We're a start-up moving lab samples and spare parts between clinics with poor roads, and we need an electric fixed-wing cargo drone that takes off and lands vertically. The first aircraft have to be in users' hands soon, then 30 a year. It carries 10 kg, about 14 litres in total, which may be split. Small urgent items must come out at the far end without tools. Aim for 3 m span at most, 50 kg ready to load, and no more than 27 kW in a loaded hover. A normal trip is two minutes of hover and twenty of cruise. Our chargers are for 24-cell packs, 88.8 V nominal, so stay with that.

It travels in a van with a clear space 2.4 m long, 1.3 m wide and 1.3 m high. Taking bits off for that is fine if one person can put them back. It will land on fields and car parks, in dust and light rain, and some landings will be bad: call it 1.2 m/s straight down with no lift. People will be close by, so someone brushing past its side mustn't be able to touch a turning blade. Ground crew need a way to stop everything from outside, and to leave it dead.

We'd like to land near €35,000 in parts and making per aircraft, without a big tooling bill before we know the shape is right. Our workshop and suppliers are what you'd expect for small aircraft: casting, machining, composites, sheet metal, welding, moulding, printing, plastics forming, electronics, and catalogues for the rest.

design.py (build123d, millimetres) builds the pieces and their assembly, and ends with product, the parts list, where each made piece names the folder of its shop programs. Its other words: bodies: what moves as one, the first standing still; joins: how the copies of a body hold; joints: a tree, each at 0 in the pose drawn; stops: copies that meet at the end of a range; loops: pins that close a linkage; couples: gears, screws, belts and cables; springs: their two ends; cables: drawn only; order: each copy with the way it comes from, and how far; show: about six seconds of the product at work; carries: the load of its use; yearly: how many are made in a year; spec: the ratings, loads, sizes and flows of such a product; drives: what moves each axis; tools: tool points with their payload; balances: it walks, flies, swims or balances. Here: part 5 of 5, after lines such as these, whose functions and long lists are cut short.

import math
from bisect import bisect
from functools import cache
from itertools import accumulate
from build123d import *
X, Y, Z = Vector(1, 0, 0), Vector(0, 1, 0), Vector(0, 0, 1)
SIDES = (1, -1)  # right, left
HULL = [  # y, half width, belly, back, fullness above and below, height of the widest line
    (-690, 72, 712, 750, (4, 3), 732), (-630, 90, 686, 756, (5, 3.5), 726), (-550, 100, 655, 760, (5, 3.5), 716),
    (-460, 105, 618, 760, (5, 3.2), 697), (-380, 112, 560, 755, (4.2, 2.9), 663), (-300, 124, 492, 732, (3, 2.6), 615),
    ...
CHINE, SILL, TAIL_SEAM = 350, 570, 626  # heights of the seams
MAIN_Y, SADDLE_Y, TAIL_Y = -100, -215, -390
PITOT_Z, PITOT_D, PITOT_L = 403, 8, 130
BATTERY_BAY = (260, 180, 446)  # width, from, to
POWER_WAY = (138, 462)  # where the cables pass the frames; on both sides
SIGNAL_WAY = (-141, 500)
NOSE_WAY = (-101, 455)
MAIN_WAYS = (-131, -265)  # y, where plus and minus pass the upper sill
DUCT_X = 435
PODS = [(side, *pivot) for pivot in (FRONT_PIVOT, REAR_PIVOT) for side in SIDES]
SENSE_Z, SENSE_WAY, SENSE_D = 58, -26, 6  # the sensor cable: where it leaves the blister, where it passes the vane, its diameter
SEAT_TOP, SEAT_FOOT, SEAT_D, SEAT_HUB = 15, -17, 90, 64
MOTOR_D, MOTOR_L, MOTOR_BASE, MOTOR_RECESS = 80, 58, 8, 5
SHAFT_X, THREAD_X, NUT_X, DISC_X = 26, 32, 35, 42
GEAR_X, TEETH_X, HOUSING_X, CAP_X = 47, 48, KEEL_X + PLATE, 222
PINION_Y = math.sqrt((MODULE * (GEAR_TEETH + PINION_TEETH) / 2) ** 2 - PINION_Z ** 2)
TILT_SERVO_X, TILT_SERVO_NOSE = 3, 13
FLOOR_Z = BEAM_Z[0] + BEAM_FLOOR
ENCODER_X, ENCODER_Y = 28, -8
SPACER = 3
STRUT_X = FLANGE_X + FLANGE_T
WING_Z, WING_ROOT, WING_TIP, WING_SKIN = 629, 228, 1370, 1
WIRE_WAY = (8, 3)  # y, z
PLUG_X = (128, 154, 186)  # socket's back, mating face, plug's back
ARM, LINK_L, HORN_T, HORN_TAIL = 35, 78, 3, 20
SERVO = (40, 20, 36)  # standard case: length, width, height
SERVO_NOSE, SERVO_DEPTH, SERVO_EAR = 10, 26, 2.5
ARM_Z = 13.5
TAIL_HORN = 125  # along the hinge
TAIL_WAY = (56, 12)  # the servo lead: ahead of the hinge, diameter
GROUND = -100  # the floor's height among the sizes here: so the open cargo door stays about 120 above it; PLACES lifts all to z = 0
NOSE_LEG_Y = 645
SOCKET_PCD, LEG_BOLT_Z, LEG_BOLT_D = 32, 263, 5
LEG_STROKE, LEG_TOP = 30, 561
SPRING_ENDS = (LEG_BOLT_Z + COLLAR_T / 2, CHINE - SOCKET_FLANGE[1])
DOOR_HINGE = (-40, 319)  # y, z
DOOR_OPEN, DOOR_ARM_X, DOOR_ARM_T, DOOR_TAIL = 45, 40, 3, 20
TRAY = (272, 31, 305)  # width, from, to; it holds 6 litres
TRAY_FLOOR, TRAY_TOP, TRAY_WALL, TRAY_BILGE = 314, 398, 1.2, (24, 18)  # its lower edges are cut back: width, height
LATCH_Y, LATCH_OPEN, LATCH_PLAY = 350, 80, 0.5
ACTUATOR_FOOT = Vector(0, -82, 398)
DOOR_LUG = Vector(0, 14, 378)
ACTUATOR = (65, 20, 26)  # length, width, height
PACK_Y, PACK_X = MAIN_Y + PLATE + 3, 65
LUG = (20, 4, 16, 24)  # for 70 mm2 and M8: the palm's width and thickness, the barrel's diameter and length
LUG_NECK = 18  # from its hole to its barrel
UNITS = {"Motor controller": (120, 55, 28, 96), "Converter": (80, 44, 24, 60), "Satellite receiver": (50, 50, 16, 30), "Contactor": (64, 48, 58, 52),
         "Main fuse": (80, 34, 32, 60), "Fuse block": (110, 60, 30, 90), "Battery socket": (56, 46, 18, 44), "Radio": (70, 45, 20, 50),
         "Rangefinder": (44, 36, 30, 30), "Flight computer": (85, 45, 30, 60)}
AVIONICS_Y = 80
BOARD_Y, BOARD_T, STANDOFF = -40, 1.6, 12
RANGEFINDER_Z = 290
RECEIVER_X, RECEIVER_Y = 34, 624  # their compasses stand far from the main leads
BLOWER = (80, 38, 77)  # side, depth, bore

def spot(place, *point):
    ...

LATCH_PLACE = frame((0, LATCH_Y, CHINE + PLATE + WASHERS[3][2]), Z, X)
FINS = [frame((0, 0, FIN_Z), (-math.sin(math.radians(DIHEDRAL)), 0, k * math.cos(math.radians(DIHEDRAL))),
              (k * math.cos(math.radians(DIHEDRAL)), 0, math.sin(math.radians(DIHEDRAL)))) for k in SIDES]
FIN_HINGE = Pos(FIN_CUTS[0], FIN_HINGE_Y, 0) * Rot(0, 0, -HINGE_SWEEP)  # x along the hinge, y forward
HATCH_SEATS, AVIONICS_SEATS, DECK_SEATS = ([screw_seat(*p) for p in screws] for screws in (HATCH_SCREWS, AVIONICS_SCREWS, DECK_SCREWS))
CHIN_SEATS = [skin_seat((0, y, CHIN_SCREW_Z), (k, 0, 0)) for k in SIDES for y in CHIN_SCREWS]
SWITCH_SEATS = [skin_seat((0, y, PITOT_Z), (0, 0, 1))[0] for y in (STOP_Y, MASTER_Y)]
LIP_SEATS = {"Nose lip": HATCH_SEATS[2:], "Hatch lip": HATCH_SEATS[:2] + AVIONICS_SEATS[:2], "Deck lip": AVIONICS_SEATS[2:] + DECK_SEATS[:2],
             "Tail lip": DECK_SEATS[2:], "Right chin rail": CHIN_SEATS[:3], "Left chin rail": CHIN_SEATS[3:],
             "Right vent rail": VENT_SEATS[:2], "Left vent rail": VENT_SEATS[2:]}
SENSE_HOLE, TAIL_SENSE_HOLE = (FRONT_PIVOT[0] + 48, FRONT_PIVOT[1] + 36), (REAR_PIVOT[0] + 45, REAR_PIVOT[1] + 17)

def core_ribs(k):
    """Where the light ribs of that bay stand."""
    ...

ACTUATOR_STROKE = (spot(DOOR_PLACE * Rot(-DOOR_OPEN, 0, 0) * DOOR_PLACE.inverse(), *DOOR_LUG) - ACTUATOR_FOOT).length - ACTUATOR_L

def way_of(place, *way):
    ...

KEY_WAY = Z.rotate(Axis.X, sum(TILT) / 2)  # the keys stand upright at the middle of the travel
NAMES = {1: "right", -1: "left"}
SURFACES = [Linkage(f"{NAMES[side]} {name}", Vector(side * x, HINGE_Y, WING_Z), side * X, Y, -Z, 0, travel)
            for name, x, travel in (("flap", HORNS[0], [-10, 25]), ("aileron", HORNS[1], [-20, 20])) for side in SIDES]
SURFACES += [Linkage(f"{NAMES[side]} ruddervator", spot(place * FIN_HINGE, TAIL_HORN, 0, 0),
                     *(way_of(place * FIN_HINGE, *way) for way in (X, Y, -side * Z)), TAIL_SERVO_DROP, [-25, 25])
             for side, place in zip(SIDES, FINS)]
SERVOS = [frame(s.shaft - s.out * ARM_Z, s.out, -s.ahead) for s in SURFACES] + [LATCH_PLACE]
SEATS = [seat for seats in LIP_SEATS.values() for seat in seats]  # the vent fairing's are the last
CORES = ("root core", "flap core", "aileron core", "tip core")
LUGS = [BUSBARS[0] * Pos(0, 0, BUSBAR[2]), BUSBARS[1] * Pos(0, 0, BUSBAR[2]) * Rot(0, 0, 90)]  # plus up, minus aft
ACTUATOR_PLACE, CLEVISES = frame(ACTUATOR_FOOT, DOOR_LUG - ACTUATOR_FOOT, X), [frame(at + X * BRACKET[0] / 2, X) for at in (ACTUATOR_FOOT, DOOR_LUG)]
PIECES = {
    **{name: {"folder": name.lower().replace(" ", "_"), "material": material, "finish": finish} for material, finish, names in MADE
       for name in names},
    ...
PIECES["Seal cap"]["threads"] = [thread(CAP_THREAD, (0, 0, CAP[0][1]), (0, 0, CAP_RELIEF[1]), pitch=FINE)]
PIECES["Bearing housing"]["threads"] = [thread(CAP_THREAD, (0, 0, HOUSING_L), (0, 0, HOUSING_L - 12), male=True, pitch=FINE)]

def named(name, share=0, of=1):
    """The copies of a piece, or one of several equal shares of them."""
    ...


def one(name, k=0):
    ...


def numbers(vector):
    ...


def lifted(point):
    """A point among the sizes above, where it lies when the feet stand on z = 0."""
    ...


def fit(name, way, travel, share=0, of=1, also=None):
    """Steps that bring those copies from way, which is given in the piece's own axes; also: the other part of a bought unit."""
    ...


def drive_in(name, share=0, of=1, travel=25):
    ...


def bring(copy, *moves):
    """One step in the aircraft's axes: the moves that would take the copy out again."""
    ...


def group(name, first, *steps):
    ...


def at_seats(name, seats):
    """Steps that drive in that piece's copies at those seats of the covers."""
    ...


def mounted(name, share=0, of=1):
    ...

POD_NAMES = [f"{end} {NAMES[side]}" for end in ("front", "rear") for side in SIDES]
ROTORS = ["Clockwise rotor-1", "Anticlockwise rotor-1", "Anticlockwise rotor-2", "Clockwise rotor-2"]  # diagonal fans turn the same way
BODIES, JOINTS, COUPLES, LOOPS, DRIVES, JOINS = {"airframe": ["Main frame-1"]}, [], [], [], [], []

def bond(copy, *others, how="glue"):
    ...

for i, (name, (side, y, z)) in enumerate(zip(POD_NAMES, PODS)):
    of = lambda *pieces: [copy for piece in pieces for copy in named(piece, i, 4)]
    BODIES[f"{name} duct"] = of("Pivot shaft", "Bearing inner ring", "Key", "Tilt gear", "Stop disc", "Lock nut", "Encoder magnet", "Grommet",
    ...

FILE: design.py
for j, s in enumerate(SURFACES):
    halves = named("Flap half", j, 4) if j < 4 else [one("Inner ruddervator", j - 4), one("Outer ruddervator", j - 4)]
    BODIES[s.name] = [*halves, one("Control horn", j), one("Joining pin", j), one("Link screw", 2 * j)]
    BODIES[f"{s.name} arm"], BODIES[f"{s.name} link"] = [one("Servo arm", j), one("Link screw", 2 * j + 1)], [one("Control link", j)]
    JOINTS += [{"name": s.name, "type": "hinge", "on": "airframe", "moves": s.name, "at": numbers(s.hinge), "axis": numbers(s.axis),
                "range": s.travel},
               {"name": f"{s.name} arm", "type": "hinge", "on": "airframe", "moves": f"{s.name} arm", "at": numbers(s.shaft),
                "axis": numbers(s.axis)},
               {"name": f"{s.name} link", "type": "hinge", "on": s.name, "moves": f"{s.name} link", "at": numbers(s.pins[0] + s.out * HORN_T),
                "axis": numbers(s.axis)}]
    LOOPS.append({"between": [f"{s.name} link", f"{s.name} arm"], "at": numbers(s.pins[1] + s.out * HORN_T), "axis": numbers(s.axis)})
    DRIVES.append({"joint": s.name, "by": [one("Servo", j), one("Servo arm", j)], "rated": 3, "peak": 4.5, "speed": 150})
    bond(halves[0], halves[1], one("Control horn", j), one("Joining pin", j))
    bond(one("Control horn", j), one("Link screw", 2 * j))  # thread locker
    bond(one("Servo arm", j), one("Link screw", 2 * j + 1))

# The latch is its servo's own arm: it swings up the ramp in the catch's window, and rests on the latch rest under load.
BODIES["door"] = ["Cargo door-1", *named("Door beam"), "Door yoke-1", "Door catch-1", "Cargo tray-1", "Clevis screw-2", "Clevis nut-2"]
BODIES["latch"] = ["Servo arm-7"]
BODIES["actuator"], BODIES["actuator rod"] = ["Door actuator-1"], ["Door actuator rod-1"]

JOINTS += [{"name": "latch", "type": "hinge", "on": "airframe", "moves": "latch", "at": numbers(LATCH_PLACE.position), "axis": [0, 0, -1],
            "range": [0, LATCH_OPEN]},
           {"name": "cargo door", "type": "hinge", "on": "airframe", "moves": "door", "at": [0, *DOOR_HINGE], "axis": [-1, 0, 0],
            "range": [0, DOOR_OPEN], "after": {"latch": LATCH_OPEN}},
           {"name": "actuator swing", "type": "hinge", "on": "airframe", "moves": "actuator", "at": numbers(ACTUATOR_FOOT), "axis": [-1, 0, 0]},
           {"name": "actuator stroke", "type": "slide", "on": "actuator", "moves": "actuator rod",
            "at": numbers(spot(ACTUATOR_PLACE, 0, 0, ACTUATOR[0])), "axis": numbers(way_of(ACTUATOR_PLACE, *Z)),
            "range": [0, math.ceil(10 * ACTUATOR_STROKE) / 10]}]
LOOPS.append({"between": ["actuator rod", "door"], "at": numbers(DOOR_LUG), "axis": [1, 0, 0]})
DRIVES += [{"joint": "latch", "by": ["Servo-7", "Servo arm-7"], "rated": 3, "peak": 4.5, "speed": 150},
           {"joint": "cargo door", "by": ["Door actuator-1", "Door actuator rod-1"], "rated": 26, "peak": 39, "speed": 12}]

# The nose leg's spring holds it on its lower stop under the standing aircraft, and gives at touchdown.
BODIES["nose leg"] = ["Nose leg-1", "Nose foot-1", "Leg collar-1", "Leg bolt-1", "Leg nut-1"]
JOINTS.append({"name": "nose leg", "type": "slide", "on": "airframe", "moves": "nose leg", "at": [0, NOSE_LEG_Y, LEG_BOLT_Z], "axis": [0, 0, 1],
               "range": [0, LEG_STROKE]})

bond("Main frame-1", "Upper sill-1", "Lower sill-1", "Deck-1", *named("Keel"))
bond("Front frame-1", "Upper sill-1", "Lower sill-1", "Deck-1", *named("Front keel"))
bond("Nose frame-1", "Upper sill-1", "Lower sill-1", *named("Front keel"))
bond("Upper sill-1", *named("Keel"), *named("Battery pad"))
bond("Deck-1", *named("Battery rail"), *named("Anchor nut"))
bond("Lower sill-1", "Hinge fairing-1", "Latch rest-1")
bond("Main frame-1", *named("Battery bumper"), "Busbar cover-1", "Right vent rail-1", "Left vent rail-1")
bond("Main frame-1", *named("Way bush")[:2], how="press")
bond("Upper sill-1", "Way bush-3", how="press")
bond("Bow saddle-1", *named("Keel"))
bond("Leg bow-1", "Bow clamp-1", how="clamp")
bond("Cargo box-1", "Deck-1", how="rests")
bond("Hinge fairing-1", *named("Door pin"))
for door_beam in named("Door beam"):
    bond(door_beam, "Cargo door-1", "Door yoke-1", "Door catch-1")
    bond("Cargo tray-1", door_beam, how="rests")
bond("Vent fairing-1", "Vent grille-1")
bond("Nose cone-1", "Nose lip-1", "Pitot probe-1")
bond("Tail top-1", "Tail lip-1", *named("Fin spar"), *named("Fin front spar"), "Right fin root-1", "Left fin root-1")
bond("Chin panel-1", "Nose leg fairing-1")
bond("Nose leg-1", "Nose foot-1", how="press")
bond("Upper sill-1", "Leg bush-1")
bond("Leg bow-1", *named("Main foot"), how="press")
for lip, seats in LIP_SEATS.items():  # the inserts are melted in
    bond(one(lip), *(one("Cover insert", SEATS.index(seat)) for seat in seats), how="press")
for k, side in enumerate(("Right", "Left")):
    ribs = [one(f"{name} rib", k) for name in ("Root", "Flap", "Middle", "Aileron", "Tip")]
    bond(f"{side} side skin-1", "Main frame-1", "Front frame-1", "Nose frame-1", "Deck-1", "Upper sill-1", "Lower sill-1", "Hinge fairing-1")
    bond(f"{side} shoulder panel-1", f"{side} side skin-1", "Hatch lip-1", "Deck lip-1")
    bond(f"{side} chin rail-1", "Lower sill-1")
    bond(f"{side} longeron-1", "Deck-1", one("Keel", k))
    bond(one("Keel", k), "Wing joiner-1", "Rear joiner-1")
    bond(one("Inner spar", k), one("Outer spar", k), *ribs[:3], f"{side} root fairing-1")
    bond(one("Outer spar", k), *ribs[3:])
    bond(one("Rear spar", k), *ribs, f"{side} root fairing-1")
    for core, spar in zip(CORES, ("Inner spar", "Inner spar", "Outer spar", "Outer spar")):
        bond(f"{side} {core}-1", one(spar, k), one("Rear spar", k), f"{side} upper wing skin-1", f"{side} lower wing skin-1")
    bond(f"{side} shoulder panel-1", one("Wing socket", k))
    bond(f"{side} root fairing-1", one("Wing plug", k))
    for wing_rib, bush in zip(ribs, named("Rib bush", k, 2)):
        bond(wing_rib, bush, how="press")
    bond(f"{side} upper wing skin-1", f"{side} lower wing skin-1", *ribs)
    bond(f"{side} lower wing skin-1", *ribs, *named("Lid nut", k, 4), *named("Lid nut", 2 + k, 4))
    bond(ribs[-1], f"{side} winglet-1", one("Wing hinge rod", k))
    bond(one("Fin middle", k), f"{side} fin root-1", one("Fin tip", k), one("Fin spar", k))
    bond(one("Fin tip", k), one("Fin hinge rod", k))


def duct_steps(i):
    return group(f"{POD_NAMES[i]} duct", one("Stator", i), fit("Motor seat", Z, 60, i, 4), fit("Inboard liner", -X, 150, i, 4),
                 fit("Outboard liner", X, 150, i, 4), fit("Duct rib", Y, 40, i, 4), drive_in("Duct lip", i, 4), fit("Inboard cowl", -X, 160, i, 4),
                 fit("Outboard cowl", X, 160, i, 4), drive_in("Cowl washer", i, 4), drive_in("Cowl screw", i, 4), drive_in("Cowl sleeve", i, 4),
                 fit("Duct strut", -Z, 170, i, 4), fit("Strut dowel", -Z, 25, i, 4), fit("Fan motor", Z, 120, i, 4, also="Fan motor bell"),
                 drive_in("Motor screw", i, 4, 45), fit("Tail cone", -Z, 80, i, 4), drive_in("Cone screw", i, 4), bring(ROTORS[i], Z * 120),
                 drive_in("Rotor screw", i, 4), fit("Spinner", Z, 50, i, 4), drive_in("Spinner screw", i, 4, 40),
                 fit("Inlet guard", Z, 60, i, 4), drive_in("Guard screw", i, 4), fit("Pivot shaft", -Z, 30, i, 4),
                 drive_in("Flange screw", i, 4))


def housing_steps(i):
    out = PODS[i][0] * X
    return (group(f"{POD_NAMES[i]} housing", one("Bearing housing", i),
                  *(fit("Bearing outer ring", way, 20, 2 * i + k, 8, also="Bearing inner ring") for k, way in enumerate((-Z, Z))))
            + fit("Housing dowel", Z, 20, i, 4) + bring(f"@{POD_NAMES[i]} housing", out * 150) + drive_in("Housing screw", i, 4))


def pivot_steps(i):
    name, out, lift = POD_NAMES[i], PODS[i][0] * X, Z * 200
    return (group(f"{name} cap", one("Seal cap", i), fit("Lip seal", Z, 15, i, 4)) + bring(f"@{name} cap", out * 30) + duct_steps(i)
            + bring(f"@{name} duct", out * 220) + bring(one("Key", i), KEY_WAY * 6, lift)
            + bring(one("Tilt gear", i), out * (SHAFT_X - HOUSING_X - 1), lift)
            + [step for piece in ("Stop disc", "Lock nut", "Encoder magnet", "Grommet") for step in bring(one(piece, i), out * -22, lift)])


def servo_steps(i):
    name = f"{POD_NAMES[i]} servo"
    return (bring(one("End stop", i), Y * 45, Z * 200) + drive_in("End stop screw", i, 4) + bring(named("Encoder spacer", i, 4), Z * 200)
            + bring(one("Encoder board", i), Y * 55, Z * 200) + drive_in("Encoder screw", i, 4, 60)
            + [{"group": name, "steps": [{"put": [one("Tilt servo", i), one("Tilt servo shaft", i)]}, *fit("Tilt pinion", Z, 20, i, 4)]}]
            + bring(f"@{name}", Y * 3.8, Z * 200) + fit("Servo dowel", -Z, 15, i, 4) + drive_in("Tilt servo screw", i, 4))


def link_steps(j):
    return fit("Control link", Z, 20, j, 6) + drive_in("Link screw", j, 6)


def surface_steps(j):
    s, (first, second, horn, pin) = SURFACES[j], BODIES[SURFACES[j].name][:4]
    away = s.out * (-40 if j < 4 else 40)
    return group(s.name, first, bring(horn, s.ahead * 50), bring(pin, away), bring(second, away)) + bring(f"@{s.name}", -Y * 100)


def wing_steps(k):
    side, out = ("Right", "Left")[k], SIDES[k] * X
    servo = lambda j: bring([one("Servo", j), one("Servo arm", j)], out * 40, -Z * 80) + drive_in("Servo screw", j, 4)
    lower = group(f"{side} lower skin", f"{side} lower wing skin-1", drive_in("Lid nut", k, 4), drive_in("Lid nut", 2 + k, 4))
    close = lambda j: drive_in("Servo lid", j, 4, 40) + drive_in("Lid screw", j, 4) + link_steps(j)
    core = lambda j, travel: bring(f"{side} {CORES[j]}-1", out * travel)
    root = group(f"{side} root", f"{side} root fairing-1", fit("Wing plug", -Z, 70, k, 2))
    return group(f"{side} wing", one("Inner spar", k), bring(one("Root rib", k), out * -90), core(0, 590), bring(one("Flap rib", k), out * 320),
                 servo(k), core(1, 320), bring(one("Middle rib", k), out * 20), drive_in("Rib bush", k, 2), bring(one("Outer spar", k), out * 120),
                 core(2, 590), bring(one("Aileron rib", k), out * 320), servo(2 + k), core(3, 320), bring(one("Tip rib", k), out * 20),
                 bring(one("Rear spar", k), out * 1230), surface_steps(k), surface_steps(2 + k), bring(one("Wing hinge rod", k), out * 1160), lower,
                 bring(f"@{side} lower skin", -Z * 80), close(k), close(2 + k), bring(f"{side} upper wing skin-1", Z * 80), root,
                 bring(f"@{side} root", out * -90), bring(f"{side} winglet-1", out * 30)) + bring(f"@{side} wing", out * 380)


def fin_steps(k):
    s, root = SURFACES[4 + k], f"{('Right', 'Left')[k]} fin root-1"
    return (drive_in("Fin spar", k, 2, 120) + drive_in("Fin front spar", k, 2, 120) + bring(root, s.out * 620)
            + bring([one("Servo", 4 + k), one("Servo arm", 4 + k)], s.down * 60) + bring(one("Servo cover", k), s.down * 60)
            + drive_in("Servo cover screw", k, 2) + bring(one("Fin middle", k), s.out * 320) + surface_steps(4 + k)
            + drive_in("Fin hinge rod", k, 2, 620) + bring(one("Fin tip", k), s.out * 180) + link_steps(4 + k))


def lip_steps(lip, move=-Z * 120):
    return group(lip, one(lip), at_seats("Cover insert", LIP_SEATS[lip])) + bring(f"@{lip}", move)


ORDER = [
    # the frame, each plate with its units already on it
    {"put": ["Front frame-1"]},
    *group("deck", "Deck-1", bring(named("Battery rail"), Z * 30), drive_in("Anchor nut"), bring(["Right longeron-1", "Left longeron-1"], -Z * 30)),
    *bring("@deck", -Y * 40),
    *group("main frame", "Main frame-1", fit("Battery bumper", -Z, 20), bring(named("Way bush")[:2], Y * 20), mounted("Battery socket"),
           fit("Busbar", Z, 20), drive_in("Terminal screw"), drive_in("Plus lug"), drive_in("Minus lug"), bring("Lug nut-1", Z * 40),
           bring("Lug nut-2", -Z * 30), drive_in("Lug screw"), drive_in("Busbar cover", travel=60), lip_steps("Right vent rail", -Y * 40),
           lip_steps("Left vent rail", -Y * 40), bring("Actuator bracket-1", Y * 30), drive_in("Bracket screw"), drive_in("Bracket nut"),
           bring(["Door actuator-1", "Door actuator rod-1"], Y * 40), drive_in("Clevis screw", 0, 2), drive_in("Clevis nut", 0, 2)),
    *bring("@main frame", -Y * 110),
    *(step for k in range(2)
      for step in group(f"front keel {k + 1}", one("Front keel", k), mounted("Motor controller", k, 4)) + bring(f"@front keel {k + 1}", Y * 40)),
    *group("lower sill", "Lower sill-1", bring("Nose socket-1", -Z * 30), drive_in("Socket screw"), drive_in("Latch rest"),
           fit("Latch washer", -Z, 20), fit("Servo", Z, 40, 6, 7, also="Servo arm"), drive_in("Latch screw"), drive_in("Latch nut"),
           lip_steps("Right chin rail"), lip_steps("Left chin rail")),
    *bring("@lower sill", -Z * 60),
    *group("upper sill", "Upper sill-1", *(mounted(name) for name in ("Converter", "Satellite receiver", "Contactor", "Main fuse", "Fuse block")),
           bring(named("Battery pad"), -Z * 20), bring("Way bush-3", Z * 20), drive_in("Standoff"), drive_in("Board screw", 0, 2),
           drive_in("Power board"), drive_in("Board screw", 1, 2), drive_in("Damper"), drive_in("Damper screw", 0, 2),
           group("avionics", "Avionics tray-1", mounted("Flight computer")), bring("@avionics", Z * 30), drive_in("Damper screw", 1, 2)),
    *bring("@upper sill", Z * 40),
    *group("nose frame", "Nose frame-1", mounted("Radio"), mounted("Rangefinder"), drive_in("Blower"), drive_in("Blower screw", travel=60),
           drive_in("Blower nut")),
    *bring("@nose frame", Y * 40),
    *(step for k in range(2)
      for step in group(f"keel {k + 1}", one("Keel", k), mounted("Motor controller", 2 + k, 4)) + bring(f"@keel {k + 1}", -Y * 480)),
    *bring("Bow saddle-1", -Y * 80),
    *drive_in("Saddle screw"),
    *bring(named("Cross beam"), Z * 160),
    *drive_in("Tail bridge"),
    *drive_in("Bridge screw"),
    *(step for i in range(4) for step in housing_steps(i)),
    *group("nose", "Nose cone-1", drive_in("Pitot probe", travel=50), drive_in("Stop button", travel=40), drive_in("Master switch", travel=40),
           drive_in("Button nut"), lip_steps("Nose lip", -Y * 60)),
    *bring("@nose", Y * 80),
    *drive_in("Nose screw"),
    # cargo door and side skins
    *group("door", "Door beam-1", bring(["Door yoke-1", "Door catch-1"], -X * 20), bring("Door beam-2", -X * 20), bring("Cargo door-1", -Z * 120),
           bring("Hinge fairing-1", -Y * 60), fit("Door pin", -Z, 26), bring("Cargo tray-1", Z * 100)),
    *bring("@door", -Y * 7.5, -Z * 120),
    *drive_in("Clevis screw", 1, 2),
    *drive_in("Clevis nut", 1, 2),
    *bring("Right side skin-1", X * 200),
    *bring("Left side skin-1", X * -200),
    *drive_in("Skin sleeve", 0, 2),
    # ducts and their drives
    *(step for i in range(4) for step in pivot_steps(i)),
    *(step for i in range(4) for step in servo_steps(i)),
    # belly and legs
    *bring("Leg spring-1", -Z * 160),
    *bring("Leg collar-1", -Z * 100),
    *bring("Nose leg-1", -Z * 400),
    *drive_in("Leg bolt", travel=60),  # a clamp holds the collar up against the spring meanwhile
    *drive_in("Leg nut"),
    *drive_in("Leg bush"),  # the leg centres it while its glue sets
    *bring("Chin panel-1", -Z * 460),
    *at_seats("Cover screw", CHIN_SEATS),
    *bring("Nose leg fairing-1", -Z * 380),
    *bring("Nose foot-1", -Z * 50),
    *bring("Tail belly-1", -Z * 40, -Y * 300),
    *drive_in("Belly screw", travel=60),
    *group("vents", "Vent fairing-1", bring("Vent grille-1", Y * 300)),
    *bring("@vents", -Y * 60, -Z * 300),
    *drive_in("Vent screw"),
    *fit("Leg bow", -Z, 80),
    *fit("Bow clamp", -Z, 40),
    *drive_in("Bow screw"),
    *fit("Main foot", -Z, 40),
    # wings and tail
    *group("shoulders", "Right shoulder panel-1", lip_steps("Hatch lip"), lip_steps("Deck lip"), bring("Left shoulder panel-1", Z * 140),
           drive_in("Wing socket", travel=40)),
    *bring("@shoulders", Z * 140),
    *bring("Wing joiner-1", X * 700),
    *bring("Rear joiner-1", X * 500),
    *wing_steps(0),
    *wing_steps(1),
    *drive_in("Wing bolt", travel=60),
    *drive_in("Wing nut"),
    *group("tail", "Tail top-1", lip_steps("Tail lip"), drive_in("Skin sleeve", 1, 2), fin_steps(0), fin_steps(1)),
    *bring("@tail", Z * 150),
    *drive_in("Tail washer", travel=50),
    *drive_in("Tail screw", travel=50),
    *bring("Tail deck-1", Z * 140),
    *at_seats("Cover screw", DECK_SEATS),
    *bring("Avionics hatch-1", Z * 140),
    *at_seats("Cover screw", AVIONICS_SEATS),
    # batteries and the upper hold
    *bring(named("Battery pack"), Y * (BATTERY_BAY[1] - PACK_Y + 3), Z * 300),
    *bring("Battery stop-1", Y * 30, Z * 300),
    *drive_in("Stop screw"),
    *bring("Cargo box-1", Z * 300),
    *bring("Battery hatch-1", Z * 140),
    *at_seats("Cover screw", HATCH_SEATS),
]


SOCKETS = {  # on the power board, in two rows ahead of the wing joiner and three aft of it
    "left aileron": (-45, 53), "left flap": (-31, 53), "latch": (-17, 53), "front left fan": (-5, 53), "front right fan": (5, 53),
    "cargo door": (17, 53), "right flap": (31, 53), "right aileron": (45, 53),
    "front left tilt": (-51, 42), "front right tilt": (-38, 42), "stop button": (-24, 42), "master switch": (-11, 42), "flight computer": (11, 42),
    "blower": (38, 42),
    "left converter": (-30, -20), "right converter": (30, -20),
    "left pack": (-13, -42), "right pack": (13, -42), "fuse block": (27, -42),
    "contactor": (-47, -52), "left ruddervator": (-35, -52), "rear left tilt": (-20, -52), "rear left fan": (-7, -52),
    "rear right fan": (7, -52), "rear right tilt": (20, -52), "right ruddervator": (35, -52)}
ENCODER_SOCKET, HALL_SENSORS = (0, -9), [(0, k * 8 - ENCODER_Y) for k in SIDES]  # either side of the pivot, under its magnet
MAIN_D, POWER_D, PHASE_D = 13, 7, 5.5  # single silicone cores of 70, 16 and 10 mm2
TWIN_D = 6  # two cores of 2.5 mm2
TILT_D, SERVO_D, SIGNAL_D = 4, 3.5, 3.5  # two cores of 0.75 mm2 and the bus; four of 0.35; four of 0.14 in a shield
PLUS_END, MINUS_END = spot(LUGS[0], 0, LUG_NECK + LUG[3], LUG[2] / 2), spot(LUGS[1], 0, LUG_NECK + 1, LUG[1] + LUG[3])
LAY = 3.6  # half the step between power leads side by side
PHASES = {"yellow": (-4.5, 3.2, 1.8), "blue": (0, 0, -3.7), "orange": (4.5, -3.2, 1.8)}  # each lead's place in the bundle
LOW_RUN, HIGH_RUN, UNDER_DECK = 605, 679, 400  # heights of the looms
DECK_WAY = (154, 380)  # where they pass the deck
RECEIVER_RUN = [(42.5, 96, 607), (70, 96, 607),  # from the flight computer along the upper sill, clear of both bays
                *((x, y, SILL + 2) for x, y in ((138, 110), (138, 450), (100, 550))),
                *((RECEIVER_X + UNITS["Satellite receiver"][1] / 2 + x, RECEIVER_Y, SILL + 5) for x in (18, 0))]


def cable(d, colour, *corners, body=None, turning=0):
    """Straight runs with a bend at each corner; the first so many corners move with that body."""
    corners = [Vector(c) for c in corners]
    ways = [(b - a).normalized() for a, b in zip(corners, corners[1:])]
    points = [(0, corners[0], ways[0])]
    for k, (corner, a, b) in enumerate(zip(corners[1:], ways, ways[1:]), 1):
        half = math.radians(a.get_angle(b)) / 2
        reach = 3.1 * d * math.tan(half)
        points += [(k, corner - a * reach, a), (k, corner + (b - a).normalized() * reach * math.tan(half / 2), (a + b).normalized()),
                   (k, corner + b * reach, b)] if reach > 1 else [(k, corner, (a + b).normalized())]
    points.append((len(ways), corners[-1], ways[-1]))
    return {"d": d, "finish": f"{colour} rubber",
            "through": [[body if k < turning else "airframe", [round(v, 2) for v in p - Z * GROUND], [round(v, 4) for v in way]]
                        for k, p, way in points]}


def beside(shift, *corners):
    """A run moved aside to lie next to its fellows; both ends stay on their faces."""
    corners, shift = [Vector(c) for c in corners], Vector(shift)
    ends = {0: (corners[1] - corners[0]).normalized(), len(corners) - 1: (corners[-1] - corners[-2]).normalized()}
    return [c + shift - (ends[k] * shift.dot(ends[k]) if k in ends else Vector()) for k, c in enumerate(corners)]


def on_side(side, corners):
    return [(side * x, y, z) for x, y, z in corners]


def on_actuator(*point):
    return spot(ACTUATOR_PLACE, *point)


def from_board(socket, height):
    x, y = SOCKETS[socket]
    return [(x, BOARD_Y + y, SILL + STANDOFF + BOARD_T), (x, BOARD_Y + y, height)]


def forward(socket, lane, *rest):
    """From the power board down the port wall, in its lane of the loom."""
    step = 2.5 * lane
    start = from_board(socket, LOW_RUN + step)
    return [*start,
            *(Vector(p) + Vector(step, step, step)
              for p in ((start[0][0] - step, 34, LOW_RUN), (-145, 34, LOW_RUN), (-145, 34, 500), (-DECK_WAY[0], DECK_WAY[1], 500))),
            *rest]


def fan_cables(i):
    side, y, z = PODS[i]
    pod, name = (lambda *corners: on_side(side, [(x, y + dy, z + dz) for x, dy, dz in corners])), POD_NAMES[i]
    pivot = pod((DUCT_X + 3, 0, SEAT_TOP + MOTOR_RECESS), (DUCT_X + 3, 0, 0), (STRUT_X + 60, 0, 0), (SHAFT_X + 40, 0, 0), (8.5, 0, 0))
    phases = on_side(side,
                     [(8.5, y, 402), (12, 630, 402), (87, 630, 402), (87, 595, 402)] if y > 0 else [
                         (8.5, y, 660), (16, -345, 556), (16, -300, 535), (16, -257, 535), (42, -257, 535)])
    sensor = pod((DUCT_X + 5.5, 6, SEAT_TOP + MOTOR_RECESS), (DUCT_X + 5.5, 6, SENSE_WAY), (DUCT_X - 30, 0, SENSE_WAY), (DUCT_X - 146, 0, SENSE_WAY),
                 (DUCT_X - 140, 30, -2), (DUCT_X - 134, 0, SENSE_Z), (DUCT_X - 180, 0, SENSE_Z), (DUCT_X - 220, 16, SENSE_Z + 4))
    home = on_side(side,
                   [(185, *SENSE_HOLE), (92, *SENSE_HOLE), (92, 586, 470), (92, 586, 419.5)] if y > 0 else [
                       (150, *TAIL_SENSE_HOLE), (80, *TAIL_SENSE_HOLE), (86, -378, 680), (46, -378, 660), (60, -340, 590), (62, -300, 520),
                       (62, -265, 520)])
    servo = pod((13.5, PINION_Y - TILT_SERVO_NOSE, -12), (13.5, 6.5, -12))
    if y > 0:
        lane = -1 - i
        x, top = side * 13.5, UNDER_DECK + 2.5 * lane
        tilt = forward(f"{name} tilt", lane, (-DECK_WAY[0] + 2.5 * lane, DECK_WAY[1] + 2.5 * lane, top - 14),
                       (x * 2, DECK_WAY[1] + 2.5 * lane, top - 14), (x * 2, y - 20, top - 14), (x, y + 6.5, 420))
        lane = 2 - i
        bus = forward(f"{name} fan", lane, (-DECK_WAY[0] + 2.5 * lane, DECK_WAY[1] + 2.5 * lane, 376 + 2 * lane),
                      (side * 96, DECK_WAY[1] + 2.5 * lane + 20, 376 + 2 * lane), (side * 96, 440, 380), (side * 96, 475, 380))
    else:
        start = from_board(f"{name} tilt", HIGH_RUN)
        tilt = [*start, (start[0][0], y + 40, HIGH_RUN), (side * 13.5, y + 6.5, HIGH_RUN)]
        bus = from_board(f"{name} fan", LOW_RUN) + on_side(side,
            [(9, MAIN_WAYS[0], LOW_RUN), (9, MAIN_WAYS[0], 554), (20, -152, 554), (42, -152, 554)])
    ex, ey = ENCODER_X + ENCODER_SOCKET[0], ENCODER_Y + ENCODER_SOCKET[1]
    return [*(cable(PHASE_D, colour, *beside((side * dx, dy, dz), *pivot, *phases), body=f"{name} duct", turning=3)
              for colour, (dx, dy, dz) in PHASES.items()),
            cable(SENSE_D, "black", *sensor, *home, body=f"{name} duct", turning=7), cable(TILT_D, "grey", *tilt, *servo[::-1]),
            cable(SIGNAL_D, "violet", *bus),
            cable(2, "grey",
                  *pod((ex, ey, FLOOR_Z + SPACER + BOARD_T), (ex, ey, -13.5), (20, ey + 8, -13.5), (20, PINION_Y - TILT_SERVO_NOSE, -13.5)))]


def supply_cables(side):
    """From the fuse block to this side's two motor controllers and its converter, and on to the power board; and its pack's signal lead."""
    front = on_side(side, [(30, -290, 600), (30, -290, 645), (100, -290, 645), (114, -190, 535), (POWER_WAY[0], -135, POWER_WAY[1]),
                           (DECK_WAY[0], 345, POWER_WAY[1]), (DECK_WAY[0], 345, 405), (94, 432, 396), (94, 475, 396)])
    rear = on_side(side, [(48, -310, 590), (48, -334, 590), (50, -334, 546), (50, -265, 546)])
    converter = from_board(f"{NAMES[side]} converter", 614)
    pack = [(6, MAIN_WAYS[0] + 9, 598), (6, MAIN_WAYS[0] + 9, 556), (8.5, MAIN_Y - 5, 535), (8.5, MAIN_Y - 5, 511),
            (PACK_X - UNITS["Battery socket"][0] / 2, MAIN_Y - 5, 511)]
    return [*(cable(POWER_D, colour, *beside((0, k * LAY, k * LAY), *front)) for k, colour in zip(SIDES, ("red", "black"))),
            *(cable(POWER_D, colour, *beside((k * LAY, 0, 0), *rear)) for k, colour in zip(SIDES, ("red", "black"))),
            cable(TWIN_D, "red",
                  *on_side(side, [(50, -257, 600), (50, -257, 622), (60, -212, 622), (102, -165, 610), (102, -120, 580), (102, -80, 580)])),
            cable(TWIN_D, "red", (side * 102, -68, 593), (side * 102, -68, 614), *converter[::-1]),
            cable(2, "violet", *from_board(f"{NAMES[side]} pack", 598), *on_side(side, pack))]


def surface_cables(j):
    """A wing's leads part at its socket; each crosses the spar between two ribs of a core."""
    s, side = SURFACES[j], SIDES[j % 2]
    end = spot(SERVOS[j], 20, 0, -SERVO_DEPTH)
    if j >= 4:
        along = lambda at: spot(FINS[j % 2] * FIN_HINGE, at, TAIL_WAY[0], 0)
        start = from_board(s.name, HIGH_RUN)
        return [cable(SERVO_D, "grey", *start, (start[0][0], -555, HIGH_RUN), (side * 58, -585, 733), along(-95),
                      along(TAIL_HORN - ARM_Z - SERVO_DEPTH))]
    y, z, over = WIRE_WAY[0], WING_Z + WIRE_WAY[1] + (2 if j < 2 else -2), WING_Z + 21.5
    start, (a, b) = from_board(s.name, 596), core_ribs(0 if j < 2 else 2)[-2:]
    inside = [(88, 22, z), (110, y, z), (PLUG_X[0], y, z)]
    outside = [(PLUG_X[2], y, z), (a + 8, y, z), (a + 16, -2, over), (b - 18, -38, over), (b - 8, -58, WING_Z + 4), (b + 12, end.Y, end.Z),
               (abs(end.X), end.Y, end.Z)]
    return [cable(SERVO_D, "grey", *start, (start[0][0], 22, 610), (start[0][0], 22, z), *on_side(side, inside)),
            cable(SERVO_D, "grey", *on_side(side, outside))]


def nose_cable(lane, start, *end):
    """Along the port wall above the deck, and through both frames into the nose."""
    step = Vector(1, 1, 1) * 2.3 * lane
    run = [(-138, 23, 622), (-138, 23, 522), (-145, 60, 522), (-145, 390, 522), (-141, 430, SIGNAL_WAY[1]), (-141, 470, SIGNAL_WAY[1]),
           (-126, 535, 498), (NOSE_WAY[0] - 3, 620, NOSE_WAY[1]), (NOSE_WAY[0], 694, NOSE_WAY[1])]
    return cable(SIGNAL_D, "violet", *start, (start[0][0], 38 + step.Y, 620 + step.Z), *(Vector(p) + step for p in run), *end)


# Supply rails
#   88.8 V nominal, for the fans and the converters, from two 24-cell packs in
#     parallel, busbars, 500 A fuse, 500 A contactor, fuse block. Each motor controller has a fuse of 150 A, each converter one of 7.5 A.
#     The master switch closes both packs' enable loops; with it off, or with a pack drawn out, that pack's contacts are dead.
#   24 V, 2 x 15 A, from converters whose fuses lie ahead of the contactor. It feeds the 5 V regulators and the blower, which draws air in at the
#     nose and drives it past the motor controllers and out of the five aft vents.
#   24 V for the drives, through a relay on the power board: four tilt servos (driver and power-off brake inside), seven small servos and the
#     door's actuator, each on its own fuse.
#     The stop button opens the coils of that relay and of the contactor, so it cuts all sixteen drives; the flight computer reads it.
#     The flight computer's arming switch lies in the contactor's coil circuit too.
#   5 V, 2 x 2 A: each regulator on the power board feeds its own input of the flight computer, which selects one and supplies both
#     satellite receivers, radio, rangefinder and pitot probe. Two diodes join the regulators for the fuse block's current sensor.
# Each fan motor has three phase leads through its hollow pivot, and a Hall and thermistor cable outside it.
# Each pivot's encoder board plugs into its tilt servo.
# Each signal lead has its own supply and return cores.
# Stop button, master switch, contactor and blower have plugs coded to fit only their own sockets on the power board.
# One CAN bus joins flight computer, packs, current sensor, motor controllers and servos; it shares the servos' four-core leads.
CABLES = [
    cable(MAIN_D, "red", PLUS_END, (0, MAIN_WAYS[0], 645), (44, -200, 645), (44, -200, 602)),
    cable(MAIN_D, "red", (23, -185, 590), (-15, -185, 590)),
    cable(MAIN_D, "red", (-44, -207, 590), (-44, -250, 590)),
    cable(MAIN_D, "black", MINUS_END, MINUS_END - Y * 30, (0, MAIN_WAYS[1], MINUS_END.Z), (0, MAIN_WAYS[1], SILL)),
    cable(TWIN_D, "red", (30, -225, 583), (30, -250, 583)),  # to the converters' fuses, a core for each
    cable(2, "violet", *from_board("fuse block", 612), (16, -140, 612), (16, -262, 612), (16, -262, 600)),
    *(lead for side in SIDES for lead in supply_cables(side)),
    *(lead for i in range(4) for lead in fan_cables(i)),
    *(lead for j in range(6) for lead in surface_cables(j)),
    cable(SERVO_D, "grey",
          *forward("latch", 0, (-DECK_WAY[0], DECK_WAY[1], 390), (15, DECK_WAY[1], 390), (15, DECK_WAY[1], 358.5),
                   (15, LATCH_Y + SERVO[1] / 2, 358.5))),
    cable(SIGNAL_D, "grey", *(on_actuator(-x, 0, 30) for x in (ACTUATOR[1] / 2, 34)), (-70, -70, 385), (-160, 0, 402), (-160, 130, 402),
          (-160, 130, 512), *forward("cargo door", 3)[-2::-1], body="actuator", turning=2),
    cable(SIGNAL_D, "red", *from_board("contactor", LOW_RUN), (-36, -140, LOW_RUN), (-36, -166, LOW_RUN)),
    cable(4.5, "violet", *from_board("flight computer", 610), (SOCKETS["flight computer"][0], AVIONICS_Y - 22.5, 610)),
    *(cable(SIGNAL_D, "violet", *on_side(side, RECEIVER_RUN)) for side in SIDES),
    *(nose_cable(lane, from_board(name, 610), (0, y, 480), spot(seat, 0, 0, -50), spot(seat, 0, 0, -25))
      for lane, name, y, seat in zip((2, 3), ("stop button", "master switch"), (720, 735), SWITCH_SEATS)),
    nose_cable(1, [(-14, AVIONICS_Y - 22.5, 617)], (-80, 692, 500), (-35, 692, 500)),
    nose_cable(0, [(-23, AVIONICS_Y - 22.5, 617)], (0, 800, PITOT_Z), (0, HULL[-1][0] - 30, PITOT_Z)),
    nose_cable(-1, [(-32, AVIONICS_Y - 22.5, 617)], (-70, 697, 360), (0, 697, 345), (0, 697, RANGEFINDER_Z + 28)),
    nose_cable(-2, from_board("blower", 610), (-70, 696, 440), (-BLOWER[0] / 2, 696, 440)),
]

fans = lambda turns: {f"{name} fan": 360 * turns for name in POD_NAMES}
tilts = lambda right, left: {f"{name} tilt": right if "right" in name else left for name in POD_NAMES}
flying = lambda flap, roll, pitch, yaw: {"right flap": flap, "left flap": flap, "right aileron": -roll, "left aileron": roll,
                                         "right ruddervator": pitch + yaw, "left ruddervator": pitch - yaw}

product = {
    "name": "Tilt-duct VTOL cargo drone",
    "yearly": 30,
    "pieces": PIECES, "bodies": BODIES, "joins": JOINS, "joints": [{**joint, "at": lifted(joint["at"])} for joint in JOINTS],
    "couples": COUPLES, "loops": [{**loop, "at": lifted(loop["at"])} for loop in LOOPS], "drives": DRIVES,
    "stops": [{"joint": "cargo door", "at": DOOR_OPEN, "between": ["Door beam-1", "Hinge fairing-1"]},
              *({"joint": "nose leg", "at": end, "between": ["Leg bolt-1", "Nose socket-1"]} for end in (0, LEG_STROKE))],
    "springs": [{"copy": "Leg spring-1", "from": ["nose leg", lifted((0, NOSE_LEG_Y, SPRING_ENDS[0]))],
                 "to": ["airframe", lifted((0, NOSE_LEG_Y, SPRING_ENDS[1]))]}],
    "tools": [{"on": "Cargo tray-1", "at": lifted((0, sum(TRAY[1:]) / 2, TRAY_FLOOR + 40)), "payload_kg": 10}],
    "carries": [{"on": ["Cargo tray-1"], "newtons": 100}],
    "balances": True,
    "cables": CABLES, "order": ORDER,
    "show": [{"move": {"latch": LATCH_OPEN}, "seconds": 0.3}, {"move": {"cargo door": DOOR_OPEN}, "seconds": 0.5},
             {"move": {"cargo door": 0}, "seconds": 0.5}, {"move": {"latch": 0}, "seconds": 0.3},
             {"move": {**fans(2), **tilts(-10, 10), **flying(25, 0, 0, 0)}, "seconds": 0.8},
             {"move": {**fans(6), **tilts(90, 90), **flying(0, 0, -15, 0)}, "seconds": 1.6},
             {"move": {**fans(8), **flying(0, 20, 0, 25)}, "seconds": 0.6}, {"move": {**fans(10), **flying(0, -20, 0, -25)}, "seconds": 0.6},
             {"move": {**fans(13), **tilts(0, 0), **flying(0, 0, 0, 0)}, "seconds": 1.4}],
    "spec": {"size": [3000, None, 1225], "volts": 88.8, "watts": 27000, "grams": 50000,
             "loads": [{"on": seat, "newtons": 220, "way": [0, 0, 1]} for seat in named("Motor seat")[::2]]},  # a front and a rear fan at full thrust
}
